Subject: six-axis robot arm for our casting cells

We run the engine and gearbox plants of a car group and repair our own machines. People there still lift castings from pallets into machine tools. We want a floor-mounted six-axis robot arm, with its gripper, to do this: 400 a year.

It must carry 125 kg at the tool flange, gripper included, with the load's centre up to 150 mm ahead of the flange and 100 mm off its axis. The flange follows ISO 9409-1-125-6-M10. It must reach 2.3 m from the turning axis and turn 130° to either side. We need 85°/s on the three main axes, 120°/s on the wrist axes, and a repeatability of ±0.5 mm. The first gripper takes dry, cooled castings of up to 35 kg by a flange 10 to 20 mm thick.

Our platforms have four M30 studs, 1,170 mm apart fore and aft and 916 mm across; lengthwise they can be 50 mm out. The footprint on the platform may be 1.7 x 1.2 m. Our cranes lift 2,500 kg, so that is the limit with gripper and all. There is 400 V three-phase, 12 kW for each robot, and air at 6 bar. The control cabinet is a separate order.

The halls have oil mist and iron dust, 5 to 45 °C, and work two shifts. ISO 10218-1 applies. If power or air fails, the arm must stay where it is and keep hold of the casting. Our fitters must be able to change any motor within two hours without taking the arm apart.

We aim at €50,000 each without the cabinet. We assume the usual works for this trade: machining, turning, grinding, gear cutting, sheet metal, welding and assembly in house, with suppliers for castings of every kind, forgings, extrusions, mouldings, springs, rubber and electronics.

## Design

**What the load asks**

The payload weighs 125 × 9.81 = 1,226 N. Its centre lies 150 mm past the flange. The hard cases are full forward lean, a level forearm with the wrist bent, and a fast turn at full reach.

**1. Link lengths**

The shoulder stands 270 mm ahead of the turning axis. The upright arm is 950 mm long, the elbow-to-wrist line 1,305 mm and the wrist 230 mm. At 60° of lean this reaches 270 + 823 + 1,305 + 230 = 2,628 mm. At the required 2.3 m the arm leans only 31°.

**2. Keeping the elbow drive off the elbow**

A drive at the elbow is the simple layout. Its 25 kg motor and 44 kg reducer would add 69 × 9.81 × 0.82 = 560 N·m to the shoulder at full lean. I put that drive beside the shoulder instead. It turns a 445 mm crank, and a 950 mm rod completes a parallelogram with the arm. The price is two more pivots and an elbow limited to 55° up and 65° down from square.

**3. Carrying weight without motor torque**

- **Forearm.** The payload's moment about the elbow is 1,226 × 1.67 = 2,050 N·m. Seven steel plates on the crank's tail, 225 kg in all, give back 225 × 9.81 × 0.86 = 1,900 N·m. The drive keeps the forearm's own weight, which I put at 1.5 kN·m, against its rated 3.1.
- **Upright arm.** Weight and payload ask an estimated 5.0 kN·m at full lean. A second counterweight would need about 400 kg of steel and use up all that is left of the crane's 2,500 kg. Gas cylinders are lighter, but lose pressure and need recharging. I use four springs. Each works over 138 mm, from 470 to 3,300 N, on a 220 mm lever: 4 × 3,300 × 0.22 = 2.9 kN·m. That leaves 2.1 for the drive. Its worst place is near 45° of lean, where weight still asks 4.1 and the springs give only 1.7: it must hold 2.4.

The springs are squeezed by pull rods inside steel cans, so a broken one stays shut in. Bellows keep most of the dust out; they breathe through small holes that face the arm.

**4. Torque and speed of each axis**

All motors run to 3,000 rpm. Cycloidal reducers have little backlash and bear shock loads.

| Axis | Ratio | Top speed | Needed | Available |
|---|---|---|---|---|
| Turret | 178 | 101°/s | 7.0 kN·m, accelerating | 7.8 peak |
| Shoulder | 185 | 97°/s | 2.4 kN·m, holding | 3.1 rated |
| Elbow | 185 | 97°/s | about 1.7 kN·m, holding | 3.1 rated |
| Roll | 128 | 140°/s | about 520 N·m | 730 rated |
| Bend | 121 | 149°/s | about 520 N·m | 650 rated |
| Flange | 81 | 222°/s | 123 N·m | 410 rated |

For the turret I take 970 kg·m² of payload and an estimated 1,400 of robot, brought to 85°/s in half a second. For bend, the payload's centre lies √(0.38² + 0.1²) = 0.393 m from the axis: 1,226 × 0.393 = 482 N·m, plus about 40 for the wrist's tilting part. Roll bears the same with the wrist bent square.

Shoulder and elbow have a drive each, with the same motor, reducer and gears. Two idlers bridge the 332 mm between motor and shoulder axis; a direct pair would need a gear 500 mm across.

**5. Turret and cable way**

One crossed-roller ring, 560 x 730 mm, carries thrust and tilt. The turret reducer is hollow, so the cables rise through a tube with 98 mm clear. They twist over 0.6 m, between clamps in the base and on two posts. Outside loops would be simpler, but would sweep the cell through 300°.

**6. An arm driven from one side**

The near shoulder reducer turns the arm; a ball bearing on the crank supports its far ear. The near wall therefore takes all the torque. It is 33 mm thick at the hub and thins to 11 mm above. At 7.8 kN·m the 33 x 254 mm wall, with its rounded edges, sees about 24 N/mm²; the corners of the openings see more, and that peak needs a calculation.

**7. Forearm and wrist**

Motors in the wrist would put 8.7 kg each 1.29 m out. I set all three behind the elbow, where they help to balance it. A tube and a shaft inside it drive the wrist through mitre gears and belts. The roll reducer's bearings take 4,400 N·m of tilt. The payload gives 1,226 × 1.26 = 1,550 N·m, and forearm and wrist add about 900.

**8. Holding on when supply fails**

Every motor has a spring-applied brake. The shoulder's holds 32 × 185 = 5.9 kN·m, enough even without the balancing springs. Springs also close the gripper; air opens it. At about 1,150 N on each rubber pad and a friction of 0.6 it holds 1,380 N. With a safety factor of 2, that allows a 35 kg casting 19.7 m/s², gravity included.

**Making it at 400 a year**

- **Base, turret, shoulder housings, arm, crank, rod, yokes and tilting carrier:** ductile iron, sand-cast. Patterns pay at this volume; metal moulds for pieces this large don't, and ribbed weldments take more labour. The shapes get 1.5° draft, cored hollows and milled seats.
- **Elbow housing, forearm, wrist housing and covers:** A356, sand-cast, because every kilogram there loads shoulder and turret.
- **Mounting plate and counterweight:** S235 plate, plasma-cut, the cheapest mass available.
- **Twelve spur gears:** 16MnCr5, hobbed and case-hardened, with ground bores.
- **Pivot pins and elbow trunnions:** 42CrMo4, turned; those that carry rolling bearings are also ground.
- **Hubs, flanges and bearing cartridges:** C45, turned.
- **Brackets, hoods and hatches:** steel sheet, laser-cut, bent where needed.
- **Bought:** motors, reducers, bearings, seals, mitre gears, the ground wrist gears, belts, polyurethane buffers, bellows, connectors, valve and gripper.

**Order of assembly**

1. Bolt the base to its plate; fit the turret reducer, gear and slewing ring.
2. Peel the shim to the measured gap; set the turret, cable tube and turret motor.
3. Build both shoulder gearboxes on the bench. Fit the near one, then the arm, then the far one with crank and rod.
4. Fit the motors of shoulder and elbow and stack the counterweight. Lay the main motors' harness.
5. Lower the elbow housing over the arm, slide in its trunnions and pin the rod.
6. Add forearm and wrist, threading the long shafts in from the front. Then fit their rear gears, the motor plate, the wrist motors and their harness.
7. Pin on the balancers with the arm upright, then draw up their tension bolts.
8. Fit covers, services and gripper with their leads. Set the zeros with gauge pins.

**Service**

Each main motor comes out with its pinion after four screws. The wrist motors sit under one cover held by two screws. The brake leaves with the motor, so the links must be propped first. Loose props can slip, so before release every link that could sink needs a bolt-on lock that works in any pose. Six nipples grease the slewing ring, elbow and rod.

**Check against the brief**

- **125 kg:** covered by the torques above; to be tested.
- **Reach 2.3 m:** met, 2,628 mm.
- **Turn ±130°:** met, ±150°.
- **Speeds:** met by the ratios, with at least 95°/s and 135°/s rated; under load to be tested.
- **±0.5 mm:** not shown. At full reach it leaves the turret 0.65 arcminutes either way; the play of all axes must be added up, then tested.
- **Tool flange:** met in its hole circle, threads, pin hole and the nominal sizes of outside and recess, whose tolerances, h8 and H7, must still be set. A pin hole that pinches its dowel would be 0.01 mm under the standard's 10 mm, so it is reamed to 10 H7 and retaining compound holds the dowel.
- **Casting flange 10 to 20 mm:** met; the pads open to 26 mm and close to 2.
- **35 kg grip:** to be tested, friction above all. How far a casting's centre may lie beside the pads before it twists is still to be worked out.
- **Studs:** met; the slots are 37 x 190 mm and allow 76 mm either way.
- **Footprint:** met, 1,505 x 1,050 mm. At shoulder height the motors reach 664 mm to each side, beyond the plate.
- **2,500 kg:** estimated at 2,145 kg; to be weighed.
- **12 kW:** to be tested. The motors' ratings add up to 21 kW, so the cycle must not load all six at once. The controller needs a power cap for this.
- **400 V and 6 bar:** met; all motors are 400 V types, and the air puts 4.7 kN on the gripper's piston against at most 2.6 from its springs.
- **Dust, oil mist and heat:** the six axes and the gear rooms are sealed, the balancers' bronze bushes are not and need dust seals, which the model lacks; to be tested.
- **Two shifts:** to be tested. The spring wire reaches about 660 N/mm² at full lean, so it is shot-peened. Its life, and that of reducers and bearings, must be calculated from the cells' cycle.
- **Loss of power or air:** brakes and springs hold; to be tested.
- **ISO 10218-1:** all axes have brakes, but only the three main ones have end stops; to be assessed with the cabinet. Proof is also due that the buffers stop a full load at top speed.
- **Motor change in two hours:** missed for every motor but the turret's, as the model has no link locks. Where they grip, and how they bear the load in the worst pose, must be worked out for shoulder, elbow, roll, bend and flange. The time is to be tested.
- **€50,000:** not costed; prices for castings and bought parts must be asked. Sand castings, plate counterweights, two motor sizes and the same drive for shoulder and elbow serve it.

Still open, and to go into the cabinet's order: the controller must cap the robot's power, correct the coupling between the wrist axes and limit the forearm's pitch to 30° up and 80° down. The gripper's hose loop hangs in the open and will wear first; its life must be tested and a change interval set.

design.py (build123d, millimetres) builds the pieces and their assembly, and ends with product, the parts list, where each made piece names the folder of its shop programs. Its other words: bodies: what moves as one, the first standing still; joins: how the copies of a body hold; joints: a tree, each at 0 in the pose drawn; loops: pins that close a linkage; couples: gears, screws, belts and cables; springs: their two ends; order: each copy with the way it comes from, and how far; show: about six seconds of the product at work; stands: false if it is held, hung or bolted down; mounted: what a wall, door or bench holds; yearly: how many are made in a year; spec: the ratings, loads, sizes and flows of such a product; drives: what moves each axis; tools: tool points with their payload; harnesses: wires and cables with their ends, holds and runs, cut to length; tolerances: datums, sizes and fits that matter, by piece. Part 1 of 5:

FILE: design.py
"""Six-axis industrial robot for 125 kg, with a parallelogram elbow drive, on its mounting plate."""

from dataclasses import dataclass
from functools import cache
from math import acos, atan2, cos, degrees, hypot, pi, radians, sin, sqrt, tan

from build123d import *


# ---------------------------------------------------------------- axes and links
SHOULDER_X, SHOULDER_Z = 270, 960
ARM_LENGTH = 950
FOREARM_RISE, FOREARM_REACH = 200, 1290
FLANGE_REACH = 230
CRANK_LENGTH, CRANK_ANGLE = 445, 187
TURRET_RANGE, SHOULDER_RANGE, OVERTRAVEL = 150, 60, 2  # the buffers stand this far beyond the ranges
DRAFT = 1.5
LEAD_IN = 1
EDGE_BREAK, SHEET_BREAK = 0.5, 0.3  # on cut edges that a hand meets: ground or milled, and brushed
SPOT_FACE = 1.5  # through the cast skin under a screw's head
TIGHT, PLAY = 0.04, 0.04  # on a shaft's diameter: pressed, and slipped in
RING_PLAY = 0.3  # in the seats of the slewing ring and the turret's reducer, which are clocked true before their screws are tightened
SEAT_PLAY = 0.15  # likewise in the milled seats of the other reducers, the main motors and the wrist
SLIP = 0.035  # over size in the bore of a keyed hub; retaining compound fills it
JOURNAL, SEATED, FLOATING = 0.011, 0.02, 0.025  # against a bearing's size: k6 journals over, N7 seats under, and the play of a ring that slides

# ---------------------------------------------------------------- plate, base and turret
PLATE_T, PLATE_REAR, PLATE_FRONT, PLATE_HALF = 30, -900, 605, 525
BASE_R, BASE_FOOT, BASE_TOP, COG_TOP, COGS = 480, 27, 305, 265, 18
DECK_Z, RING_Z, WELL_Z = 240, 235, 179
RING_BORE, RING_PITCH, RING_D, RING_H = 560, 645, 730, 45
HOOD_REAR, HOOD_HALF, HOOD_TOP = -820, 295, 235
SHEET, PANEL_T, BRACKET_T, CLAMP_PLATE_T = 3, 4, 6, 8  # a tapped sheet is at least as thick as its screws
DRUM_R, DRUM_Z, DRUM_TOP, PEDESTAL_TOP = 490, 315, 455, 660
PEDESTAL_REAR, PEDESTAL_IN, PEDESTAL_OUT, HORN_H = -135, 240, 440, 88
TURRET_SEAT, TURRET_FLOOR, TURRET_PAD = 285, 327, 335
TUBE_D, TUBE_BORE, TUBE_LENGTH = 110, 100, 170
STOP_R, STOP_Z, STOP_ANGLE = 403, 275, 12  # the middle of a turret buffer as it meets the base's abutment
POST_X, POST_Y, POST_T, POST_HALF, POST_H = 27, 62, 8, 32, 365  # the cables twist over the 0.6 m from the base to the posts' heads
TOOLING_D = 9  # holes by which the large castings are screwed to the machine table

# ---------------------------------------------------------------- shoulder, from axis 2; y to either side
HOUSING_IN, HOUSING_PARTING, HOUSING_STEP, HOUSING_OUT = 250, 320, 385, 418
FOOT_OUT, FOOT_T = 460, 52
FOOT_Z = PEDESTAL_TOP - SHOULDER_Z
MOTOR_FACE, HUB_FACE, OUTPUT_FACE, GEAR_FACE = 422, 428, 236, 372
IDLER_ANGLE, MOTOR_ANGLE, MOTOR_SPAN = 201.5, 166.5, 171
IDLER_SHOULDER, IDLER_BOSS_D, STUD_SEAT, STUD_HEAD = 2.5, 28, 18, 4
FOOT_KEY, FOOT_KEY_X, FOOT_KEY_Y, FOOT_KEY_SEAT, FOOT_KEYWAY = (20, 12, 110), 22, 311, 7.5, 5  # DIN 6885; the two keys line the housings up
STOP_LUG_ANGLE, STOP_LUG_R, STOP_LUG_HALF, STOP_Y = 234.5, 190, 21, -219
ARM_REAR, ARM_FRONT, ARM_HALF, ARM_WALL = -112, 142, 186, 11
EAR_IN, EAR_OUT, HUB_D, ARM_BOSS_D, PILOT = 153, 190, 270, 248, 6
EAR_ROOT, EAR_FILLET = (ARM_LENGTH - 400, ARM_LENGTH - 270), 36  # between these heights the side walls and their corners thicken into the elbow's ears
HUB_ROOT = (215, 330)  # the near wall carries the hub's thickness past the rear opening, and thins between these heights
ARM_HOLLOW = (90, ARM_LENGTH - 130)
HATCH_X, CRANK_IN = 146, 196
WEIGHT_T, WEIGHTS, NUT_SEAT = 50, 7, 211
ROD_DEEP, ROD_WIDE, ROD_WALL, EYE_R, EYE_WIDE, EYE_NECK = 80, 100, 10, 54, 126, 50
ROD_BEARING_OUT, ROD_SEAL, ELBOW_SEAL = 54, (55, 75, 8), (70, 95, 10)  # shaft, bore, width
FORK_IN, FORK_OUT, PIN_HEAD, PIN_D = 72, 164, 64, 45

# ---------------------------------------------------------------- balancers, from the lower eye
BALANCER_RISE, BALANCER_Y, SPRING_PITCH = 230, 320, 94
BALANCER_LENGTH = ARM_LENGTH - BALANCER_RISE
YOKE_TOP, YOKE_HALF, YOKE_UNDER, YOKE_OVER, YOKE_SLOT, LUG_HALF = 90, 40, 45, 38, 44, 15
BELLOWS_D, CUFF_D, CUFF_H, FOLDS = 92, 74, 16, 39
BREATHER_D, BREATHERS = 4, 8  # each bellows breathes through its top folds, on the side toward the arm
BELLOWS_LENGTH = BALANCER_LENGTH - YOKE_TOP - YOKE_UNDER
# Each bellows covers a greased can, in which a pull rod and its piston squeeze a spring: no hooks, and a broken spring stays shut in
SPRING_D, SPRING_WIRE, SPRING_COILS, SPRING_FREE = 62, 9.5, 28, 505  # 470 N upright and 3,300 N at full lean; chrome-silicon wire, shot-peened
CAN_D, CAN_WALL, CAN_GAP, ANCHOR_H, CAN_PIN_D, CAN_PIN_Z = 70, 2, 3, 52, 12, 40
PULL_ROD_D, PISTON_T, SPRING_NOSE, CAP_FLANGE, CAP_BORE, CAP_H = 25, 14, 10, 7, 32, 25
CAN_BORE, PISTON_Z, CAP_Z = CAN_D - 2 * CAN_WALL, ANCHOR_H + CAN_GAP, BELLOWS_LENGTH - CUFF_H - CAN_GAP - CAP_H
CAN_ENDS, PULL_ROD_ENDS, SPRING_ENDS = (CUFF_H, CAP_Z + CAP_H - CAP_FLANGE), (PISTON_Z + PISTON_T + SPRING_NOSE, BELLOWS_LENGTH - CUFF_H), (PISTON_Z + PISTON_T, CAP_Z + SPRING_NOSE)
SPRING_LENGTH = SPRING_ENDS[1] - SPRING_ENDS[0]

# ---------------------------------------------------------------- elbow housing and forearm, from the elbow axis
BODY_HALF, BODY_HIGH, BODY_REAR, NOSE_X = 148, 130, -120, 385
CHEEK_IN, CHEEK_OUT, CHEEK_R, TAIL_IN = 194, 245, 140, 143
CHEEK_ROOT, CHEEK_FILLET, HOOD_WALL = 112, 20, 38  # the cheeks run at full thickness into the hood, whose end walls tie them to the body
REAR_FLOOR, GEAR_FLOOR, BULKHEAD = -70, 305, 26
MOTOR_PLATE_T, MOTOR_OFFSET, MOTOR_DROP = 20, 80, 35
COVER_FRONT, COVER_REAR, COVER_WALL, COVER_GAP = BODY_REAR - MOTOR_PLATE_T, -605, 8, 2
ROLL_FACE, ROLL_FLANGE_T, FLANGE_D, FLANGE_T = 408, 18, 238, 16
FOREARM_LENGTH, FOREARM_HALF, FOREARM_HIGH = 424, 90, 94
FOREARM_PILOT, WRIST_PILOT = 144, 140
TRAY_SEAT, TRAY_TOP, TRAY_HALF, TRAY_T = 336, 405, 130, 6
UPRIGHT_Y, CLAMP_TILT, HOSE_D = -90, 26, 16
HOSE_ROD, HOSE_ROD_SIZE, HOSE_ROD_WALL = (225, 935), 30, 2
BOARD_SIZE, BOARD_T, BOARD_Y, BOARD_Z, GLAND_PITCH, GLAND_Z = (44, 92), 1.6, -33, 12, 50, 18

# ---------------------------------------------------------------- wrist, from its centre
WRIST_REAR = ROLL_FACE + ROLL_FLANGE_T + FOREARM_LENGTH - FOREARM_REACH
WRIST_HALF, WRIST_HIGH, WRIST_R, GAP_HALF, GAP_REAR = 112, 103, 133, 78, -170
SIDE_COVER_H = 36
BEND_BEVEL_X, TWIST_BEVEL_X, BEVEL_BACK = -301, -229, 48
BEVEL_MODULE, BEVEL_TEETH, BEVEL_FRONT = 3, 20, 24
BEVEL_ROOM_FRONT, PULLEY_FACE, PULLEY_HUB, PULLEY_RECESS = -192, 116, 3, 5
SHAFT_D, ROLL_SHAFT_D, ROLL_END_D = 15, 25, 20
SHAFT_TUBE_D, SHAFT_TUBE_END_D, SHAFT_TUBE_BORE = 35, 30, 19
STUB_COLLAR, STUB_SEAT_D, STUB_SEAT = 16, 25, 32  # a turned stub is shrunk into each end of that tube and holds 180 N m
CARRIER_R, CARRIER_HALF, CARRIER_SEAT, HEAD_D, HEAD_X, TWIST_FACE = 100, 74, 44, 180, 200, 190
ADAPTER_T, GRIPPER_HALF, GRIPPER_LENGTH, JAW_H, JAW_STROKE = 26, 56, 92, 12, 12

# ---------------------------------------------------------------- standard parts
PITCH = {3: 0.5, 4: 0.7, 5: 0.8, 6: 1, 8: 1.25, 10: 1.5, 12: 1.75, 16: 2, 20: 2.5, 24: 3}
CLEARANCE = {3: 3.4, 4: 4.5, 5: 5.5, 6: 6.6, 8: 9, 10: 11, 12: 13.5, 16: 17.5, 20: 22, 24: 25}
CAP_HEAD = {3: (5.5, 2.5), 4: (7, 3), 5: (8.5, 4), 6: (10, 5), 8: (13, 6), 10: (16, 8), 12: (18, 10), 16: (24, 14)}  # across, key
SMALL_KEY, LARGE_KEY, KEY_LENGTH, KEY_SEAT = (5, 2), (8, 3), 16, 3  # DIN 6885: wide, proud of the shaft
TURRET_BUFFER, STOP_BUFFER, CRANK_BUFFER, BUFFER_STUD = (63, 100), (55, 45), (75, 25), 12  # across, long; all are struck end-on
MOTOR_SEAT = 6.4  # for a motor's spigot, 4 long, on an O-ring of 3 mm cord
SHIM = 1  # as drawn; each pack is picked at assembly, in steps of 0.05
WRIST_BELT, BELT_BACK, ROLLER_D = (8, 24, 20), 2.2, 62  # HTD pitch, teeth of each pulley, width
ROLLER_PUSH = (29, 25)  # each belt is 6 longer than its centres need, and its roller's throw takes up 2 more or less
TUBE_SEAL, COUPLING_SEAL, END_CAP = (SHAFT_TUBE_D, 47, 7), (42, 55, 7), (28, 7)  # shaft, bore, width
SHAFT_WASHER = (CLEARANCE[5], 20, 2)
ZERO_PIN, SMALL_ZERO_PIN = 10.02, 6.02  # each axis is mastered at 0, with a gauge pin through reamed holes in both its links
CIRCLIPS = {  # DIN 471 on shafts, DIN 472 in bores; seat: groove's diameter, thickness, groove's width, the ring's breadth
    15: (14.3, 1, 1.1, 2.2), 20: (19, 1.2, 1.3, 2.6), 30: (28.6, 1.5, 1.6, 3.5),
    28: (29.4, 1.2, 1.3, 2.9), 42: (44.5, 1.75, 1.85, 4.1), 47: (49.5, 1.75, 1.85, 4.4), 72: (75, 2.5, 2.65, 6.4),
}
CLAMP_BORE, CLAMP_H, CLAMP_PITCH = 28, 44, 44
BEARINGS = {  # name: what is bought, bore, outside, width, grams
    "Idler bearing": ("double-row angular ball bearing 3204", 20, 47, 20.6, 160),
    "Arm bearing": ("ball bearing 6024-2RS", 120, 180, 28, 2100),
    "Elbow bearing": ("taper roller bearing 32012", 60, 95, 23, 590),
    "Rod bearing": ("taper roller bearing 32009", 45, 75, 20, 340),
    "Roll shaft bearing": ("ball bearing 6004-2RS", 20, 42, 12, 69),
    "Tube rear bearing": ("ball bearing 6006-2RS", 30, 55, 13, 120),
    "Tube front bearing": ("ball bearing 6306-2RS", 30, 72, 19, 350),
    "Shaft nose bearing": ("ball bearing 61902-2RS", 15, 28, 7, 16),
    "Bevel bearing": ("ball bearing 6202-2RS", 15, 35, 11, 45),
    "Carrier bearing": ("ball bearing 61922-2RS", 110, 150, 20, 900),
}


@dataclass(frozen=True)
class Gear:
    module: float
    teeth: int
    width: float
    bore: float
    key: tuple = LARGE_KEY
    hub: tuple = None  # across, long

    @property
    def r(self):
        return self.module * self.teeth / 2


TURRET_PINION, TURRET_WHEEL = Gear(2.5, 21, 26, 28), Gear(2.5, 105, 24, 140)
MOTOR_GEAR, INPUT_GEAR = Gear(2.5, 21, 28, 28), Gear(2.5, 68, 28, 28)  # 8 m/s at top speed
SMALL_IDLER, IDLER = Gear(2.5, 28, 28, 47, None), Gear(2.5, 74, 28, 47, None)
ROLL_PINION, ROLL_WHEEL = Gear(2, 24, 20, ROLL_END_D, SMALL_KEY), Gear(2, 56, 20, 60)
WRIST_PINION = Gear(2, 40, 16, 24, hub=(42, 24))
BEND_GEAR, TWIST_GEAR = Gear(2, 40, 16, SHAFT_TUBE_END_D, SMALL_KEY, (39, 8)), Gear(2, 40, 16, SHAFT_D, SMALL_KEY, (25, 8))


@dataclass(frozen=True)
class Motor:
    frame: float
    corner: float
    length: float
    flange: float
    spigot: float
    circle: float
    shaft: float
    shaft_length: float
    rotor: float
    stack: float


MAIN_MOTOR = Motor(190, 53, 240, 16, 180, 215, 28, 52, 90, 95)
WRIST_MOTOR = Motor(115, 35, 250, 12, 110, 130, 24, 62, 54, 110)


@dataclass(frozen=True)
class Reducer:
    """A cycloidal reducer. Heights count from its output face."""

    ratio: float
    output: float
    length: float
    body: float
    case: tuple
    flange: float
    flange_at: tuple
    shaft: float
    hollow: float
    shaft_end: float


TURRET_REDUCER = Reducer(35.6, 340, 90, 420, (15, 105), 450, (60, 105), 140, 114, 129)
SHOULDER_REDUCER = Reducer(57, 245, 125, 284, (14, 119), 325, (24, 49), 28, 0, 165)
ROLL_REDUCER = Reducer(55, 180, 72, 220, (5, 70), 256, (5, 23), 60, 42, 99)
BEND_REDUCER = Reducer(121, 132, 68, 158, (10, 64), 190, (52, 64), 15, 0, 90.5)
TWIST_REDUCER = Reducer(81, 106, 74, 130, (10, 72), 160, (10, 22), 28, SHAFT_D + SLIP, 74)


# ================================================================ places
def polar(r, angle, about=(0, 0)):
    return about[0] + r * cos(radians(angle)), about[1] + r * sin(radians(angle))


def beside(r, offset, angle):
    """The point that lies an offset to the left of a radius's end."""
    return polar(offset, angle + 90, polar(r, angle))


def circle_of(count, across, start=0):
    return [polar(across / 2, start + 360 * k / count) for k in range(count)]


def four(u, v):
    return [(u, v), (-u, v), (-u, -v), (u, -v)]


def on_x(x, y=0, z=0, way=1):
    """A frame whose z points along x, with its y upward."""
    return Plane((x, y, z), x_dir=(0, way, 0), z_dir=(way, 0, 0)).location


def on_y(y, x=0, z=0, way=None):
    """A frame whose z points along y, away from the robot's middle unless told otherwise."""
    return Plane((x, y, z), x_dir=(1, 0, 0), z_dir=(0, way or (1 if y > 0 else -1), 0)).location


def on_z(z, x=0, y=0, way=1):
    return Plane((x, y, z), x_dir=(1, 0, 0), z_dir=(0, 0, way)).location


def up(z, turn=0):
    return Location((0, 0, z), (0, 0, turn))


def pulley_d(belt):
    return belt[0] * (belt[1] / pi - 0.2)


def meshed(gear, turn, toward, mate):
    """The turn of a mate that lies in that direction and has a gap where the gear has a tooth."""
    return toward + 180 + (180 + (toward - turn) * gear.teeth) / mate.teeth


SIDES = (-1, 1)
HOME, OVER = Location(), Rot(180, 0, 0)
SHOULDER = Pos(SHOULDER_X, 0, SHOULDER_Z)
ELBOW = SHOULDER * Pos(0, 0, ARM_LENGTH)
WRIST = ELBOW * Pos(FOREARM_REACH, 0, FOREARM_RISE)
CRANK_PIN = polar(CRANK_LENGTH, CRANK_ANGLE)
IDLER_AT = polar(INPUT_GEAR.r + IDLER.r, IDLER_ANGLE)
MOTOR_AT = polar(MOTOR_SPAN, MOTOR_ANGLE, IDLER_AT)
IDLER_SPAN, PINION_SPAN = IDLER.r + SMALL_IDLER.r, SMALL_IDLER.r + MOTOR_GEAR.r
SMALL_IDLER_ANGLE = MOTOR_ANGLE - degrees(acos((IDLER_SPAN ** 2 + MOTOR_SPAN ** 2 - PINION_SPAN ** 2) / (2 * IDLER_SPAN * MOTOR_SPAN)))
SMALL_IDLER_AT = polar(IDLER_SPAN, SMALL_IDLER_ANGLE, IDLER_AT)
IDLER_SEAT = GEAR_FACE + IDLER_SHOULDER
IDLER_TURN = meshed(INPUT_GEAR, 0, IDLER_ANGLE, IDLER)
SMALL_IDLER_TURN = meshed(IDLER, IDLER_TURN, SMALL_IDLER_ANGLE, SMALL_IDLER)
PINION_TURN = meshed(SMALL_IDLER, SMALL_IDLER_TURN, degrees(atan2(MOTOR_AT[1] - SMALL_IDLER_AT[1], MOTOR_AT[0] - SMALL_IDLER_AT[0])), MOTOR_GEAR)
TURRET_MOTOR_X = TURRET_PINION.r + TURRET_WHEEL.r
WRIST_MOTOR_ANGLES = (90, 180 + MOTOR_DROP, -MOTOR_DROP)
WRIST_MOTOR_AT = [polar(MOTOR_OFFSET, a) for a in WRIST_MOTOR_ANGLES]


def along_forearm(x, way=1, y=0, z=0):
    return ELBOW * on_x(x, y, FOREARM_RISE + z, way)


AT_RING, AT_TURRET_REDUCER = on_z(RING_Z), on_z(WELL_Z)
AT_MAIN_MOTORS = [on_z(TURRET_PAD, TURRET_MOTOR_X) * up(0, 90), SHOULDER * on_y(-MOTOR_FACE, *MOTOR_AT), SHOULDER * on_y(MOTOR_FACE, *MOTOR_AT) * up(0, 180)]
AT_MAIN_ROTORS = [on_z(TURRET_PAD, TURRET_MOTOR_X) * up(0, meshed(TURRET_WHEEL, 0, 0, TURRET_PINION)),
                  *[SHOULDER * on_y(s * MOTOR_FACE, *MOTOR_AT) * up(0, -s * PINION_TURN) for s in SIDES]]
AT_SHOULDER_REDUCERS = [SHOULDER * on_y(s * OUTPUT_FACE) for s in SIDES]
AT_HUB_CAPS = [SHOULDER * on_y(s * HUB_FACE) for s in SIDES]
AT_IDLER_AXLES = [SHOULDER * on_y(s * MOTOR_FACE, *IDLER_AT) for s in SIDES]
AT_IDLERS = [SHOULDER * on_y(s * GEAR_FACE, *at) * up(0, -s * turn) for at, turn in ((IDLER_AT, IDLER_TURN), (SMALL_IDLER_AT, SMALL_IDLER_TURN)) for s in SIDES]
AT_IDLER_STUDS = [SHOULDER * on_y(s * IDLER_SEAT, *SMALL_IDLER_AT) for s in SIDES]
STUD_TOP = BEARINGS["Idler bearing"][3] + STUD_HEAD
AT_FOOT_KEYS = [SHOULDER * on_z(FOOT_Z - FOOT_KEY_SEAT, FOOT_KEY_X, s * FOOT_KEY_Y) for s in SIDES]
AT_TURRET_BUFFERS = [up(STOP_Z, s * (TURRET_RANGE + OVERTRAVEL + STOP_ANGLE)) * on_y(s * TURRET_BUFFER[1] / 2, STOP_R, way=-s) for s in SIDES]
SHOULDER_STOPS = [(s * (STOP_LUG_HALF + STOP_BUFFER[1]), STOP_LUG_ANGLE + s * (SHOULDER_RANGE + OVERTRAVEL)) for s in SIDES]  # offset of each buffer's foot, the lug's angle
ROD_STOP = (ARM_REAR - 3, 330)  # meets the rod before the parallelogram folds flat
AT_STOP_BUFFERS = [*[SHOULDER * Rot(0, -angle, 0) * on_z(offset, STOP_LUG_R, STOP_Y, -s) for s, (offset, angle) in zip(SIDES, SHOULDER_STOPS)], SHOULDER * on_x(ROD_STOP[0], 0, ROD_STOP[1], -1)]
AT_CRANK_BUFFERS = [on_z(TURRET_FLOOR, -385, s * 40) for s in SIDES]  # under the counterweight
AT_TURRET_ZERO, AT_SHOULDER_ZERO, AT_ELBOW_ZERO = on_z(BASE_TOP, STOP_R), SHOULDER * on_y(-OUTPUT_FACE - PILOT, *polar(205, STOP_LUG_ANGLE)), ELBOW * on_y(CHEEK_OUT, 50, 60)
AT_ELBOW_BUFFER = SHOULDER * Pos(166, 0, 636) * Rot(0, 68, 0)
AT_HATCH = SHOULDER * on_x(HATCH_X, 0, 262)
AT_GUARD = SHOULDER * on_x(HATCH_X, 0, 135)
AT_ROD_ENDS = [SHOULDER * on_y(0, *CRANK_PIN), ELBOW * on_y(0, *CRANK_PIN) * up(0, 180)]
PIN_GROOVE_Y, PIN_GROOVE_D = 112, PIN_HEAD - 3
AT_PIN_LOCKS = [SHOULDER * on_z(CRANK_PIN[1], CRANK_PIN[0], -PIN_GROOVE_Y), ELBOW * on_x(CRANK_PIN[0], -PIN_GROOVE_Y, CRANK_PIN[1], -1)]
AT_ROD_BEARINGS = [at * turn * up(ROD_BEARING_OUT - BEARINGS["Rod bearing"][3]) for at in AT_ROD_ENDS for turn in (HOME, OVER)]
AT_ROD = SHOULDER * on_z(CRANK_PIN[1], CRANK_PIN[0])
EAR_BOSS, TURRET_SCREW_R = EAR_IN - 12, 297.5
AT_NIPPLES = [  # two for the slewing ring, one for each ear of the arm and each eye of the rod
    *[on_z(TURRET_FLOOR, *polar(TURRET_SCREW_R, s * 15)) for s in SIDES], *[ELBOW * on_y(s * EAR_BOSS, way=-s) for s in SIDES], *[AT_ROD * on_x(-EYE_R, 0, z, -1) for z in (0, ARM_LENGTH)]]
AT_TRUNNIONS = [ELBOW * on_y(s * CHEEK_OUT) for s in SIDES]
AT_LOWER_YOKES = [SHOULDER * Pos(0, s * BALANCER_Y, BALANCER_RISE) * up(0, 90 + 90 * s) for s in SIDES]
AT_BALANCER_PINS = [SHOULDER * on_y(s * (BALANCER_Y + YOKE_HALF), 0, BALANCER_RISE) for s in SIDES]
AT_UPPER_YOKES = [at * up(BALANCER_LENGTH) for at in AT_LOWER_YOKES]
AT_BELLOWS = [at * Pos(s * SPRING_PITCH / 2, 0, YOKE_TOP) for at in AT_LOWER_YOKES for s in SIDES]
JOURNAL_END, BALANCER_PIN_LENGTH = BALANCER_Y + 20.5 - CHEEK_OUT, 2 * YOKE_HALF
AT_END_WASHERS = [*[at * up(JOURNAL_END) for at in AT_TRUNNIONS], *[at * up(-BALANCER_PIN_LENGTH) * OVER for at in AT_BALANCER_PINS]]
AT_MOTOR_PLATE = along_forearm(COVER_FRONT, -1)
AT_REAR_COVER = AT_MOTOR_PLATE * up(COVER_GAP)
AT_TURRET_PLUGS = [on_z(TURRET_PAD, *polar(160, a)) for a in (135, 225)]
AT_ROLL_PLUGS = [ELBOW * on_y(BODY_HALF, GEAR_FLOOR + 15, FOREARM_RISE), ELBOW * on_z(FOREARM_RISE - BODY_HIGH - 4, GEAR_FLOOR + 15, way=-1)]
AT_PLATE_PLUGS = [AT_MOTOR_PLATE * Pos(*at) for at in ((75, 30), (0, -105))]
AT_PLATE_DOWELS = [AT_MOTOR_PLATE * Pos(s * 112, 20, -MOTOR_PLATE_T) for s in SIDES]
AT_WRIST_PLUGS = [WRIST * on_z(s * (WRIST_HIGH + 1), -275, way=s) for s in SIDES]
AT_CARRIER_PLUGS = [WRIST * on_z(s * (CARRIER_R + 1), way=s) for s in SIDES] + [WRIST * on_y(-HEAD_D / 2 - 1, 158)]
AT_COVER_PLUG = AT_REAR_COVER * on_x(152 - SPOT_FACE, 70, 22)
AT_WRIST_MOTORS = [along_forearm(COVER_FRONT, -1, *at) for at in WRIST_MOTOR_AT]
AT_ROLL_REDUCER, AT_ROLL_FLANGE = along_forearm(ROLL_FACE, -1), along_forearm(ROLL_FACE)
AT_FOREARM = AT_ROLL_FLANGE * up(ROLL_FLANGE_T)
WRIST_MOTOR_TURNS = [meshed(ROLL_WHEEL, 180, WRIST_MOTOR_ANGLES[0], ROLL_PINION), *[meshed(BEND_GEAR, 0, a, WRIST_PINION) for a in WRIST_MOTOR_ANGLES[1:]]]
AT_WRIST_ROTORS = [along_forearm(0, 1, *at) * up(0, turn) for at, turn in zip(WRIST_MOTOR_AT, WRIST_MOTOR_TURNS)]
AT_ROLL_SHAFT = AT_WRIST_ROTORS[0]
AT_BEVEL_AXES = [WRIST * on_y(0, BEND_BEVEL_X, way=-1), WRIST * on_y(0, TWIST_BEVEL_X, way=1), WRIST * on_x(0), WRIST * on_y(0, way=1)]
AT_BEVEL_SHAFTS = [at * up(0, 0 if k == 2 else 180 / BEVEL_TEETH) for k, at in enumerate(AT_BEVEL_AXES)]
ROLLER_AT = [(-x / 2, (pulley_d(WRIST_BELT) + ROLLER_D) / 2 + BELT_BACK - push) for x, push in zip((BEND_BEVEL_X, TWIST_BEVEL_X), ROLLER_PUSH)]
AT_ROLLERS = [at * Pos(*roller, WRIST_HALF) for at, roller in zip(AT_BEVEL_AXES, ROLLER_AT)]
AT_PULLEYS = [*AT_BEVEL_SHAFTS[:2], WRIST * on_y(0), AT_BEVEL_SHAFTS[3]]
PULLEY_FLOOR = PULLEY_FACE + WRIST_BELT[2] + 4 - PULLEY_RECESS
AT_SHAFT_WASHERS = [*[at * up(BEVEL_FRONT) * OVER for at in AT_BEVEL_SHAFTS], *[at * up(PULLEY_FLOOR) for at in AT_PULLEYS]]
AT_BEND_REDUCER, AT_TWIST_REDUCER = WRIST * on_y(-CARRIER_SEAT), WRIST * on_x(TWIST_FACE, way=-1)
AT_SIDE_COVERS = [WRIST * on_y(s * WRIST_HALF) for s in SIDES]
COVER_PLUGS = [polar(82, 90), polar(82, 180)]  # ports for the gauge pin, and for a look at the belt
AT_ROLL_ZERO, AT_BEND_ZERO, AT_TWIST_ZERO = along_forearm(ROLL_FACE, 1, -108), AT_SIDE_COVERS[1] * Pos(*COVER_PLUGS[0]), WRIST * on_y(HEAD_D / 2, TWIST_FACE + 4)
AT_TOOL = WRIST * on_x(FLANGE_REACH)
AT_GRIPPER = AT_TOOL * up(ADAPTER_T)
AT_JAWS = [AT_GRIPPER * up(GRIPPER_LENGTH, turn) for turn in (0, 180)]
AT_TRAY = ELBOW * on_z(TRAY_TOP)
AT_BOX_PLATE = ELBOW * on_y(-TRAY_HALF)
AT_JUNCTION_BOX = ELBOW * on_y(-TRAY_HALF - PANEL_T, -18, 438)
AT_VALVE, AT_PULL_BOX = ELBOW * on_y(UPRIGHT_Y, 182, 480), ELBOW * on_y(UPRIGHT_Y, 470, 478)
AT_HOSE_CLAMP = ELBOW * on_y(UPRIGHT_Y - 2, 942, 459) * up(0, -CLAMP_TILT)
AT_CONNECTOR_PLATE = on_x(HOOD_REAR + 2, 0, PLATE_T, -1)
AT_BASE_SOCKETS = [AT_CONNECTOR_PLATE * Pos(-s * 66, v) for v in (50, 120) for s in SIDES]  # power below, signals above
BASE_AIR = (-170, 70)
AT_EARTH_POINTS = [on_z(PLATE_T, -700, -170), on_z(TURRET_FLOOR, *polar(TURRET_SCREW_R, -35))]
LUG_T, LOCK_WASHER = 1, (8.4, 15, 0.8)
AT_CABLE_POSTS = [on_z(TURRET_PAD, POST_X, s * POST_Y) * up(0, 90 - 90 * s) for s in SIDES]
AT_CABLE_CLAMPS = [  # two in the base, two on the turret, two in the arm, one under the elbow; the cable runs along y
    *[on_z(PLATE_T, -610, s * 36) * up(0, 90) for s in SIDES],
    *[at * on_y(0, 0, POST_H - 20) for at in AT_CABLE_POSTS],
    SHOULDER * on_x(ARM_REAR + ARM_WALL + 3, 0, 262), SHOULDER * on_x(ARM_FRONT - ARM_WALL - 3, 0, 755, -1),
    ELBOW * on_z(FOREARM_RISE - BODY_HIGH - 2, -85, 0, -1) * up(0, 90)]
TIE_RODS = [(-935, -15), (-795, -160), (-725, -85)]
PILLARS, PILLAR_D = [(-92, 62), (92, 62)], 25
PILLAR_LENGTH = COVER_GAP + COVER_FRONT - COVER_REAR - COVER_WALL


# ================================================================ screws
@dataclass
class Screws:
    """A pattern of screws in one or more frames: heads bear at height z, and the thread starts a grip further on."""

    size: int
    length: int
    grip: float
    frames: list
    z: float
    spots: list
    from_below: bool = False
    kind: str = "ISO4762"

    def within(self, home=None):
        """Their places as seen from a piece's home, or in their own frame."""
        own = [Pos(u, v, self.z) * (OVER if self.from_below else HOME) for u, v in self.spots]
        return own if home is None else [home.inverse() * frame * at for frame in self.frames for at in own]

    @property
    def thread(self):
        return self.length - self.grip + 2 * PITCH[self.size]


FOOT_BOLTS = [(-315, 405), (-198, 405), (-10, 380), (-322, 276), (70, 276)]
# Cap screws are class 12.9. Screws, nuts and plugs in metal, but for the earth screws, go in with medium thread lock, which also seals those that reach a gear room
SCREWS = {
    "Anchor bolt": Screws(24, 55, BASE_FOOT, [HOME], PLATE_T + BASE_FOOT, [(x, s * y) for x, y in ((-280, 440), (-515, 105), (522, 52)) for s in SIDES], kind="ISO4017"),
    "Ring screw": Screws(16, 55, 28, [AT_RING], 28, circle_of(12, 695, 15)),
    "Turret screw": Screws(16, 65, TURRET_FLOOR - TURRET_SEAT, [AT_RING], TURRET_FLOOR - RING_Z, [polar(TURRET_SCREW_R, s * a) for s in SIDES for a in (5, 25, 45, 70, 90, 135, 155, 175)]),
    "Well screw": Screws(16, 100, 73, [AT_TURRET_REDUCER], 73, circle_of(9, 290)),
    "Turret case screw": Screws(12, 70, TURRET_PAD - TURRET_SEAT + SHIM, [AT_TURRET_REDUCER], TURRET_PAD - WELL_Z, circle_of(12, 416, 15)[1:-1]),
    "Main motor screw": Screws(12, 30, 16, AT_MAIN_MOTORS, MAIN_MOTOR.flange, circle_of(4, MAIN_MOTOR.circle, 45)),
    "Foot screw": Screws(16, 45, 24, [SHOULDER], FOOT_Z + 24, [(x, s * y) for s in SIDES for x, y in FOOT_BOLTS]),
    "Shoulder case screw": Screws(12, 45, 25, AT_SHOULDER_REDUCERS, 24, circle_of(12, 305, 15), True),
    "Hub screw": Screws(16, 45, 23, AT_SHOULDER_REDUCERS, -23, circle_of(10, 214), True),
    "Hub cap screw": Screws(6, 16, 4, AT_HUB_CAPS, 4, circle_of(10, 122)),
    "Idler axle screw": Screws(6, 16, 10, AT_IDLER_AXLES, 10, circle_of(4, 114, 45)),
    "Idler stud screw": Screws(8, 55, STUD_TOP + STUD_SEAT, AT_IDLER_STUDS, STUD_TOP, [(0, 0)]),
    "Elbow buffer screw": Screws(8, 40, 28, [AT_ELBOW_BUFFER], 28, [(0, -25), (0, 25)]),
    "Hatch screw": Screws(6, 12, SHEET, [AT_HATCH], SHEET, four(128, 82), kind="ISO7380"),
    "Guard screw": Screws(6, 12, SHEET, [AT_GUARD], SHEET, [(-110, 0), (110, 0)], kind="ISO7380"),
    "Trunnion screw": Screws(10, 30, 10, AT_TRUNNIONS, 10, circle_of(6, 106)),
    "Tension bolt": Screws(16, 120, YOKE_UNDER + YOKE_OVER + CUFF_H, AT_UPPER_YOKES, YOKE_OVER, [(s * SPRING_PITCH / 2, 0) for s in SIDES], kind="ISO4017"),
    "Piston screw": Screws(12, 30, 11, AT_BELLOWS, PULL_ROD_ENDS[0] - 11, [(0, 0)], True),
    "End screw": Screws(10, 20, 4, AT_END_WASHERS, 4, [(0, 0)]),
    "Motor plate screw": Screws(8, 25, 11, [AT_MOTOR_PLATE], -9, [(s * u, v) for s in SIDES for u, v in ((84, -113), (100, 32), (80, 112))]),
    "Wrist motor screw": Screws(8, 25, 12, AT_WRIST_MOTORS, WRIST_MOTOR.flange, circle_of(4, WRIST_MOTOR.circle, 45)),
    "Pillar screw": Screws(8, 25, 11, [AT_MOTOR_PLATE], -11, PILLARS, True),
    "Rear cover screw": Screws(8, 20, COVER_WALL - SPOT_FACE, [AT_REAR_COVER], COVER_FRONT - COVER_REAR - SPOT_FACE, PILLARS),
    "Roll case screw": Screws(8, 25, 9, [AT_ROLL_REDUCER], 14, circle_of(12, 238, 15), True),
    "Roll flange screw": Screws(10, 25, 11, [AT_ROLL_FLANGE], 11, circle_of(12, 120)),
    "Forearm screw": Screws(10, 30, FLANGE_T, [AT_FOREARM], FLANGE_T, four(*polar(108, 15)) + four(*polar(108, 75))),
    "Wrist screw": Screws(10, 35, FLANGE_T, [AT_FOREARM], FOREARM_LENGTH - FLANGE_T, four(92, 68) + four(72, 88), True),
    "Blanking screw": Screws(6, 10, 0, [AT_FOREARM * on_x(-FOREARM_HALF, 47, 187, -1)], -SPOT_FACE, [(0, 0)], kind="ISO7380"),
    "Cartridge screw": Screws(6, 16, 5, AT_BEVEL_AXES[:3], WRIST_HALF - 7, circle_of(4, 85, 45)),
    "Carrier trunnion screw": Screws(6, 40, 30, AT_BEVEL_AXES[3:], CARRIER_HALF + 30, circle_of(6, 90)),
    "Bend case screw": Screws(8, 25, 12, [AT_BEND_REDUCER], 64, circle_of(12, 174, 15)),
    "Bend output screw": Screws(10, 70, 56, [AT_BEND_REDUCER], 56, [polar(53, s * a) for s in SIDES for a in (60, 95, 130, 165)]),
    "Twist case screw": Screws(6, 25, 12, [AT_TWIST_REDUCER], 10, circle_of(12, 146, 15), True),
    "Tool flange screw": Screws(10, 35, 20, [AT_TOOL], -20, circle_of(9, 60)),
    "Roller screw": Screws(8, 30, 19, AT_ROLLERS, 19, [(0, 0)]),
    "Shaft end screw": Screws(5, 12, SHAFT_WASHER[2] + 0.5, AT_SHAFT_WASHERS, SHAFT_WASHER[2], [(0, 0)], kind="ISO7380"),
    "Side cover screw": Screws(6, 40, 28, AT_SIDE_COVERS, 28, [(-345, -80), (-345, 80), (-117, -88), (-117, 88), (116, 0)]),
    "Adapter screw": Screws(10, 30, 15, [AT_TOOL], 15, circle_of(6, 125, 30)),  # ISO 9409-1-125-6-M10
    "Gripper screw": Screws(8, 25, 12, [AT_GRIPPER], 12, four(GRIPPER_HALF + 12, 12)),
    "Finger screw": Screws(8, 25, 14, AT_JAWS, JAW_H + 14, [(-9, 56), (9, 56)]),
    "Tray screw": Screws(8, 80, TRAY_TOP - TRAY_SEAT, [AT_TRAY], 0, [(60, -60), (60, 60), (340, 0), (340, 60)]),
    "Upright screw": Screws(6, 12, BRACKET_T, [AT_TRAY], BRACKET_T, [(175, -35), (265, -35), (355, -35)], kind="ISO7380"),
    "Box plate screw": Screws(6, 10, PANEL_T, [AT_BOX_PLATE], PANEL_T, [(52, 352), (52, 380)], kind="ISO7380"),
    "Junction box screw": Screws(4, 8, 3, [AT_JUNCTION_BOX], 3, four(26, 88)),
    "Junction lid screw": Screws(4, 20, 10, [AT_JUNCTION_BOX], 80, four(44, 90)),
    "Board screw": Screws(3, 6, BOARD_T, [AT_JUNCTION_BOX], BOARD_Z + BOARD_T, [(u, v + BOARD_Y) for u, v in four(16, 40)]),
    "Valve screw": Screws(4, 40, 36, [AT_VALVE], 36, [(-14, -25), (14, 25)]),
    "Pull box screw": Screws(4, 8, 3, [AT_PULL_BOX], 3, [(-20, 30), (20, 30)]),
    "Pull lid screw": Screws(4, 20, 10, [AT_PULL_BOX], 68, four(38, 37)),
    "Hose rod screw": Screws(6, 8, HOSE_ROD_WALL, [ELBOW * on_y(UPRIGHT_Y + BRACKET_T, 0, TRAY_TOP + 27, 1)], HOSE_ROD_WALL, [(250, 0), (400, 0)]),
    "Hose clamp screw": Screws(6, 35, 28, [AT_HOSE_CLAMP], 28, [(0, v) for v in (-82, -48, -14, 20, 54, 88)]),
    "Connector plate screw": Screws(8, 16, PANEL_T, [HOME], PLATE_T + PANEL_T, [(HOOD_REAR + 30, y) for y in (-230, 230)]),
    "Earth screw": Screws(8, 12, LUG_T + LOCK_WASHER[2], AT_EARTH_POINTS, LUG_T + LOCK_WASHER[2], [(0, 0)]),  # on a lock washer and a ring lug; the metal is scraped bare under them
    "Hood screw": Screws(8, 16, SHEET, [HOME], PLATE_T + SHEET, [(x, s * (HOOD_HALF + 17)) for x in (-780, -560) for s in SIDES]),
    "Socket screw": Screws(4, 8, 4, AT_BASE_SOCKETS, 4, four(51.5, 16)),  # housing size 16B
    "Cable post screw": Screws(8, 20, POST_T, AT_CABLE_POSTS, POST_T, [(-18, 42), (18, 42)]),
    "Cable clamp screw": Screws(6, 45, 37, AT_CABLE_CLAMPS, 37, [(-CLAMP_PITCH / 2, 0), (CLAMP_PITCH / 2, 0)]),
}


# ================================================================ sketches and features
def outline(*corners):
    """A polygon; a corner's third number is its radius."""
    clockwise = sum(a[0] * b[1] - a[1] * b[0] for a, b in zip(corners, corners[1:] + corners[:1])) < 0
    with BuildSketch() as sketch:
        Polygon(*[c[:2] for c in corners[::-1 if clockwise else 1]], align=None)
        for u, v, r in (c for c in corners if len(c) == 3):
            fillet(sketch.vertices().sort_by_distance((u, v, 0))[0], r)
    return sketch.sketch


def oblong(u0, u1, v0, v1, r=0):
    return outline(*[(*c, r) if r else c for c in ((u0, v0), (u1, v0), (u1, v1), (u0, v1))])


def disc(d, u=0, v=0):
    with BuildSketch() as sketch:
        with Locations((u, v)):
            Circle(d / 2)
    return sketch.sketch


def hexagon(flats):
    return outline(*circle_of(6, flats / cos(pi / 6)))


def band(*circles):
    """The outline of a band drawn round circles (u, v, r), which are given anticlockwise. One with a negative radius presses on its back."""
    pairs = list(zip(circles, circles[1:] + circles[:1]))
    normals = [degrees(atan2(b[1] - a[1], b[0] - a[0]) - acos((a[2] - b[2]) / hypot(b[0] - a[0], b[1] - a[1]))) for a, b in pairs]
    with BuildSketch() as sketch:
        with BuildLine():
            for k, (a, b) in enumerate(pairs):
                CenterArc(a[:2], abs(a[2]), normals[k - 1] + 180 * (a[2] < 0), (normals[k] - normals[k - 1]) % (360 if a[2] > 0 else -360))
                Line(polar(a[2], normals[k], a), polar(b[2], normals[k], b))
        make_face()
    return sketch.sketch


def merged(first, plus=(), less=(), inside=None, r=0):
    """Sketches joined, cut and trimmed, with all corners rounded."""
    with BuildSketch() as sketch:
        for shape in (first, *plus):
            add(shape)
        for shape in less:
            add(shape, mode=Mode.SUBTRACT)
        if inside:
            add(inside, mode=Mode.INTERSECT)
        if r:
            fillet(sketch.vertices(), r)
    return sketch.sketch


def octagon(half, high, cut_u, cut_v, r, draft=DRAFT):
    """A section with cut corners; top and bottom fall away from the parting line in the middle."""
    quarter = [(half, high - cut_v, r), (half - cut_u, high - (half - cut_u) * tan(radians(draft)), r)]
    top = quarter + [(0, high)] * bool(draft) + [(-u, v, r) for u, v, r in quarter[::-1]]
    return outline(*top, *[(-c[0], -c[1], *c[2:]) for c in top])


def pad(frame, sketch, depth, draft=0, edge=0, mode=Mode.ADD):
    """Extrudes a sketch from a frame, with draft and a radius round its far face."""
    with BuildPart() as feature:
        extrude(sketch, depth, dir=(0, 0, 1), taper=draft)
        if edge:
            fillet(feature.faces().sort_by(Axis.Z)[-1].edges(), edge)
    add(frame * feature.part, mode=mode)


def pocket(frame, sketch, depth, draft=0, edge=0):
    pad(frame, sketch, depth, draft, edge, Mode.SUBTRACT)


def side_pad(sketch, y0, y1, draft=DRAFT, edge=0, mode=Mode.ADD):
    """Extrudes a side view (x, z) from y0 to y1."""
    way = 1 if y1 > y0 else -1
    pad(on_y(y0, way=way), merged(sketch.mirror(Plane.XZ)) if way > 0 else sketch, abs(y1 - y0), draft, edge, mode)


def side_pocket(sketch, y0, y1, draft=0, edge=0):
    side_pad(sketch, y0, y1, draft, edge, Mode.SUBTRACT)


def half_section(profile):
    """Points (r, z) of a turned profile (diameter, z); a corner's third number is its chamfer."""
    points = [Vector(c[0] / 2, c[1]) for c in profile]
    section = []
    for k, (corner, p) in enumerate(zip(profile, points)):
        neighbours = (points[k - 1], points[(k + 1) % len(points)])
        section += [p + (q - p).normalized() * corner[2] for q in neighbours] if len(corner) == 3 else [p]
    return [(p.X, p.Y) for p in section]


def turned(profile, frames=(HOME,), mode=Mode.ADD):
    """Revolves a profile about the z of each frame."""
    with BuildPart() as feature:
        with BuildSketch(Plane.XZ):
            Polygon(*half_section(profile), align=None)
        revolve()
    add([frame * feature.part for frame in frames], mode=mode)


def ring(bore, d, z0, z1, edge=0):
    broken = (edge,) if edge else ()
    inner = broken if bore else ()
    return [(bore, z0, *inner), (d, z0, *broken), (d, z1, *broken), (bore, z1, *inner)]


def seat(frame, *steps):
    """A stepped bore (diameter, depth) down from a frame, with a lead-in at its mouth."""
    profile, top = [(0, 0), (steps[0][0] + 2 * LEAD_IN, 0)], LEAD_IN
    for d, depth in steps:
        profile += [(d, -top), (d, -depth)]
        top = depth
    turned(profile + [(0, -top)], [frame], Mode.SUBTRACT)


def drill_point(d):
    return d / 2 / tan(radians(59))


def drilled(frames, d, depth, blind=False):
    turned([(0, 0), (d, 0), (d, -depth), (0, -depth - blind * drill_point(d))], frames, Mode.SUBTRACT)


def threaded(frames, size, depth):
    """Blind tapped holes, with the tap drill three pitches deeper."""
    core, floor = size - PITCH[size], depth + 3 * PITCH[size]
    turned([(0, 0), (size, 0), (size, -depth), (core, -depth), (core, -floor), (0, -floor - drill_point(core))], frames, Mode.SUBTRACT)


def tapped(name, home=None, through=0):
    """The tapped holes of a pattern of screws: blind, or through a wall of that thickness."""
    screws = SCREWS[name]
    mouths = [at * up(-screws.grip) for at in screws.within(home)]
    if through:
        drilled(mouths, screws.size, through)
    else:
        threaded(mouths, screws.size, screws.thread)


def cleared(name, home=None, sunk=0):
    """The clearance holes of a pattern of screws, with counterbores of that depth."""
    screws = SCREWS[name]
    drilled(screws.within(home), CLEARANCE[screws.size], screws.grip)
    if sunk:
        turned(ring(0, CAP_HEAD[screws.size][0] + 1.5, 0, sunk), screws.within(home), Mode.SUBTRACT)


def spot_faced(frames, d):
    turned(ring(0, d, 0, SPOT_FACE), frames, Mode.SUBTRACT)


def keyway(bore, key, z0, z1):
    pocket(up(z0), oblong(0, bore / 2 + key[1] + 0.3, -key[0] / 2, key[0] / 2), z1 - z0)


def fitted_key(shaft, key, z0, z1):
    pad(up(z0), oblong(shaft / 2 - 2, shaft / 2 + key[1], -key[0] / 2, key[0] / 2), z1 - z0)


def key_outline(width=SMALL_KEY[0], length=KEY_LENGTH):
    return band(*[(0, s * (length - width) / 2, width / 2) for s in SIDES])


def key_at(shaft, z):
    return on_x(next(round(d) for d, low, high in shaft.steps if low < z < high) / 2 - KEY_SEAT, 0, z)


def folded(points, t):
    """The section of a sheet whose middle line runs through the points, bent at an inner radius of one thickness."""
    path = [Vector(p) for p in points]
    normals = [(b - a).normalized().rotate(Axis.Z, 90) for a, b in zip(path, path[1:])]
    faces = {1: [], -1: []}
    for p, before, after in zip(path, normals[:1] + normals, normals + normals[-1:]):
        turn = before.cross(after).Z
        for s, corners in faces.items():
            q = p + (before + after) * (s * t / 2 / (1 + before.dot(after)))
            corners.append((q.X, q.Y, t if s * turn > 0 else 2 * t) if abs(turn) > 1e-6 else (q.X, q.Y))
    return outline(*faces[-1], *faces[1][::-1])


def break_sheet_edges(part, t, size):
    """Breaks both edges of a sheet's cut faces."""
    if size:
        chamfer([e for f in part.faces() if 2 * f.area < t * f.outer_wire().length for e in f.edges() if e.length > 1.2 * t], size)


def machined_faces(part, axis, at):
    return part.faces().filter_by(axis).filter_by_position(axis, at - 0.01, at + 0.01)


def break_rims(part, axis, *levels):
    """Breaks the outer edges of the machined faces that lie at these places along an axis."""
    chamfer([e for at in levels for f in machined_faces(part, axis, at) for e in f.outer_wire().edges()], EDGE_BREAK)


def break_bosses(frames, d):
    """Breaks the rims of round machined bosses."""
    turned([(d - 2 * EDGE_BREAK, 0), (d + 2, -EDGE_BREAK - 1), (d + 2, 0)], frames, Mode.SUBTRACT)


def bearing_seat(name, sunk=0):
    """Diameter and depth of the N7 seat of a bearing that lies this far under the face."""
    return BEARINGS[name][2] - SEATED, BEARINGS[name][3] + sunk


def grooved(d, z, way=1):
    """Corners of a circlip's groove in a turned profile, beside the face at z that the clip holds."""
    floor, _, width, _ = CIRCLIPS[round(d)]
    low, high = sorted((z, z + way * width))
    return [(d, low), (floor, low), (floor, high), (d, high)]


def clip_groove(name, home):
    """The groove of a circlip in a bore."""
    size, frames = AT_CIRCLIPS[name]
    turned(ring(0, CIRCLIPS[size][0], 0, CIRCLIPS[size][2]), [home.inverse() * frames[0]], Mode.SUBTRACT)


def seen_from(home, frames):
    return [home.inverse() * frame for frame in frames]


def ported(frames, size, depth):
    """Passages for lubricant, tapped at the mouth for a plug or a nipple."""
    drilled(frames, size - PITCH[size], depth)
    drilled(frames, size, size)


# ================================================================ plate, base and turret
def make_mounting_plate():
    with BuildPart() as part:
        with BuildSketch():
            add(oblong(PLATE_REAR, PLATE_FRONT, -PLATE_HALF, PLATE_HALF, 35))
            with Locations(*[(x, s * 458) for x in (480, -690) for s in SIDES]):
                SlotOverall(190, 37, mode=Mode.SUBTRACT)  # wide enough for the torch
        extrude(amount=PLATE_T)
        chamfer(part.faces().sort_by(Axis.Z)[-1].edges(), EDGE_BREAK)
        tapped("Anchor bolt", HOME, PLATE_T)
        for name in ("Connector plate screw", "Hood screw", "Cable clamp screw", "Earth screw"):
            tapped(name, HOME)
    return part.part


BASE_TOOLING = circle_of(4, 800, 45)


def stop_block(inner, outer, offset, angle):
    """The plan of the base's abutment or the turret's lug, whose two faces stand square to the buffers."""
    return outline(*[(*beside(r, s * offset, s * angle), 2) for s in SIDES for r in (inner, outer)[::s]])


def side_foot_hollow(s, grow=0):
    return outline((-203 - grow, s * 310), (349 + 2 * grow, s * 310), (206 + grow, s * (461 + grow), 10), (-203 - grow, s * (461 + grow), 10))

@cache
def base_casting():
    foot = [(560, 95, 25), (468, 150), (394, 288), (215, 476, 10), (-500, 476, 25), (-500, 296), (-420, 260), (-450, 175), (-552, 130, 15)]
    with BuildPart() as part:
        pad(on_z(PLATE_T), outline(*foot, *[(c[0], -c[1], *c[2:]) for c in foot[::-1]]), BASE_FOOT, DRAFT)
        pad(on_z(PLATE_T), disc(2 * BASE_R), COG_TOP - PLATE_T, DRAFT)
        pad(on_z(COG_TOP), disc(2 * BASE_R - 48), BASE_TOP - COG_TOP, DRAFT, 4)
        for s in SIDES:
            # Side feet, rear blocks and the ribs of the front foot
            pad(on_z(PLATE_T), outline((-215, s * 300), (380, s * 280), (386, s * 290), (213, s * 474, 10), (-215, s * 474, 10)), 152, DRAFT)
            pocket(on_z(PLATE_T), side_foot_hollow(s), 138, DRAFT)  # the side feet are cored from below
            pad(on_z(PLATE_T), oblong(-498, -345, s * 298, s * 473, 22), 140, DRAFT, 8)
            pocket(on_z(PLATE_T), oblong(-487, -356, s * 325, s * 462, 14), 129, 2)
            pad(on_z(PLATE_T), oblong(460, 556, s * 76, s * 96), 190, DRAFT)
            side_pocket(outline((560, 62), (476, 222), (560, 222)), s * 70, s * 100)
        # Notches for stop dogs
        with BuildSketch(Plane.XY.offset(COG_TOP).reverse()):
            with PolarLocations(BASE_R - 3, COGS):
                RectangleRounded(40, 40, 5)
        extrude(amount=30, taper=3, mode=Mode.SUBTRACT)
        # The hollow underside, the trough for the stops and the reducer's well
        turned([(0, PLATE_T), (2 * BASE_R - 22, PLATE_T), (2 * BASE_R - 32, 218, 8), (736, 218), (724, 190, 4), (666, 190, 4), (654, 218), (506, 218, 8), (500, 162, 12),
                (330, 162), (318, 135, 4), (262, 135, 4), (250, 162), (0, 162)], mode=Mode.SUBTRACT)
        turned([(0, BASE_TOP), (892, BASE_TOP), (887, 229, 5), (748, 229), (746, DECK_Z), (660, DECK_Z), (658, 229), (484, 229, 5), (478, 173, 8),
                (372, 173), (370, WELL_Z + 5), (0, WELL_Z + 5)], mode=Mode.SUBTRACT)
        pad(on_z(222), stop_block(372, 447, -TURRET_BUFFER[1] / 2, STOP_ANGLE), BASE_TOP - 222)
        # The cables' way in, and the pockets for the forks of a lift truck
        pocket(on_x(-600), oblong(-72, 72, 0, 125, 20), 170)
        for s in SIDES:
            pocket(on_x(215), oblong(s * 300, s * 462, 96, 168, 6), 200)
    return part.part


def make_base():
    with BuildPart() as part:
        add(base_casting())
        seat(on_z(DECK_Z), (RING_D + RING_PLAY, DECK_Z - RING_Z))
        seat(on_z(WELL_Z + 5), (TURRET_REDUCER.output + RING_PLAY, 5), (TUBE_D + 20, 17), (TUBE_D + 6, 30))
        cleared("Anchor bolt", HOME)
        for name in ("Ring screw", "Well screw"):
            tapped(name, HOME)
        drilled([AT_TURRET_ZERO], ZERO_PIN, 20, True)
        drilled([on_z(DECK_Z, *at) for at in BASE_TOOLING], TOOLING_D, 30)
    return part.part


def make_connector_hood(edge=SHEET_BREAK):
    y, top, foot = HOOD_HALF - SHEET / 2, HOOD_TOP - SHEET / 2, PLATE_T + SHEET / 2
    with BuildPart() as part:
        pad(on_x(HOOD_REAR), folded([(-y - 32, foot), (-y, foot), (-y, top), (y, top), (y, foot), (y + 32, foot)], SHEET), 430)
        pocket(on_z(HOOD_TOP - 10), disc(2 * BASE_R), 20)
        side_pocket(oblong(-505, -380, 0, PLATE_T + 44), -400, 400)
        break_sheet_edges(part, SHEET, edge)
        cleared("Hood screw", HOME)
    return part.part


def make_connector_plate():
    half, high = HOOD_HALF - 8, HOOD_TOP - PLATE_T - 5
    with BuildPart() as part:
        pad(on_x(-half), folded([(high, -PANEL_T / 2), (PANEL_T / 2, -PANEL_T / 2), (PANEL_T / 2, -45)], PANEL_T), 2 * half)
        for at in AT_BASE_SOCKETS:
            pocket(AT_CONNECTOR_PLATE.inverse() * at * OVER, oblong(-42, 42, -19, 19, 3), PANEL_T)
        cleared("Connector plate screw", AT_CONNECTOR_PLATE)
        tapped("Socket screw", AT_CONNECTOR_PLATE, PANEL_T)
        drilled([Pos(*BASE_AIR)], 16.5, PANEL_T)
    return part.part


TURRET_TOOLING = [at for a in (13, 20, 27) for at in four(*polar(400, a))]
CABLE_EXIT = (30, 606)
LEDGE_CORE = (PEDESTAL_REAR + 11, 138)  # from x, to x
AT_EXIT_GLANDS = [on_y(s * (PEDESTAL_OUT - 7), *CABLE_EXIT) for s in SIDES]


@cache
def turret_casting():
    plan = merged(oblong(PEDESTAL_REAR, 600, -PEDESTAL_OUT, PEDESTAL_OUT, 20), inside=disc(2 * DRUM_R - 1))
    horn = PEDESTAL_TOP + HORN_H
    with BuildPart() as part:
        pad(on_z(DRUM_Z), disc(2 * DRUM_R), DRUM_TOP - DRUM_Z, DRAFT)
        pad(on_z(DRUM_Z), plan, horn - DRUM_Z, DRAFT)
        # Striker for the dogs that narrow the turret's range
        pad(up(DRUM_Z, 213), oblong(DRUM_R - 12, DRUM_R + 42, -30, 30, 6), 112, DRAFT, 4)
        # The channel between the pedestals, in which the counterweight swings
        channel = merged(oblong(-700, 600, -PEDESTAL_IN, PEDESTAL_IN), inside=merged(disc(2 * DRUM_R - 42), [oblong(-700, 0, -300, 300)]))
        pocket(on_z(horn, way=-1), channel, horn - TURRET_FLOOR, 1.1)
        for s in SIDES:
            pocket(on_z(PEDESTAL_TOP), oblong(-200, 600, s * (PEDESTAL_IN - 8), s * 500), 100)
            pocket(on_z(TURRET_FLOOR), merged(oblong(PEDESTAL_REAR + 11, 600, s * (PEDESTAL_IN + 3), s * (PEDESTAL_OUT - 11)), inside=disc(2 * DRUM_R - 24), r=20), PEDESTAL_TOP - TURRET_FLOOR - 26, DRAFT)
            pocket(on_z(PEDESTAL_TOP - 30), oblong(-18, 225, s * 262, s * 378, 16), 40)
            pocket(on_z(DRUM_Z), merged(oblong(-600, PEDESTAL_REAR - 2, s * (PEDESTAL_IN + 8), s * 600), less=[disc(670)], inside=disc(2 * DRUM_R - 24), r=14), DRUM_TOP - DRUM_Z - 12, DRAFT)
            # The ledge beside each pedestal is cored from below
            pocket(on_z(DRUM_Z), merged(oblong(*LEDGE_CORE, s * (PEDESTAL_OUT + 1), s * 600), inside=disc(2 * DRUM_R - 24), r=6), DRUM_TOP - DRUM_Z - 12, DRAFT)
            side_pocket(oblong(-80, 230, 375, 620, 40), s * (PEDESTAL_IN - 20), s * (PEDESTAL_IN + 20))
            pocket(on_x(380), outline((s * 222, 590, 6), (s * 105, 590, 6), (s * 222, 690, 6)), 150)
        pocket(on_x(380), outline((-35, 595), (35, 595), (225, horn + 5), (-225, horn + 5)), 150)
        # Seats of the slewing ring, the reducer and the motor, and the stop lug
        turned([(382, TURRET_SEAT), (454, TURRET_SEAT), (460, DRUM_Z), (378, DRUM_Z)])
        turned([(540, TURRET_SEAT), (638, TURRET_SEAT), (644, DRUM_Z), (534, DRUM_Z)])
        turned([(541, TURRET_SEAT - 5), (RING_BORE - RING_PLAY, TURRET_SEAT - 5, LEAD_IN), (RING_BORE - RING_PLAY, TURRET_SEAT), (540, TURRET_SEAT)])
        pad(on_z(TURRET_FLOOR), merged(disc(440), [oblong(0, TURRET_MOTOR_X + 100, -100, 100, 10)]), TURRET_PAD - TURRET_FLOOR, 5)
        pad(on_z(DRUM_Z, way=-1), stop_block(369, 437, TURRET_BUFFER[1] / 2, TURRET_RANGE + OVERTRAVEL + STOP_ANGLE), 73)
        pad(on_z(DRUM_Z, way=-1), oblong(-375, -315, -50, 50), 27, DRAFT)
        pad(on_z(TURRET_FLOOR, STOP_R), disc(36), 18, 5)
    return part.part
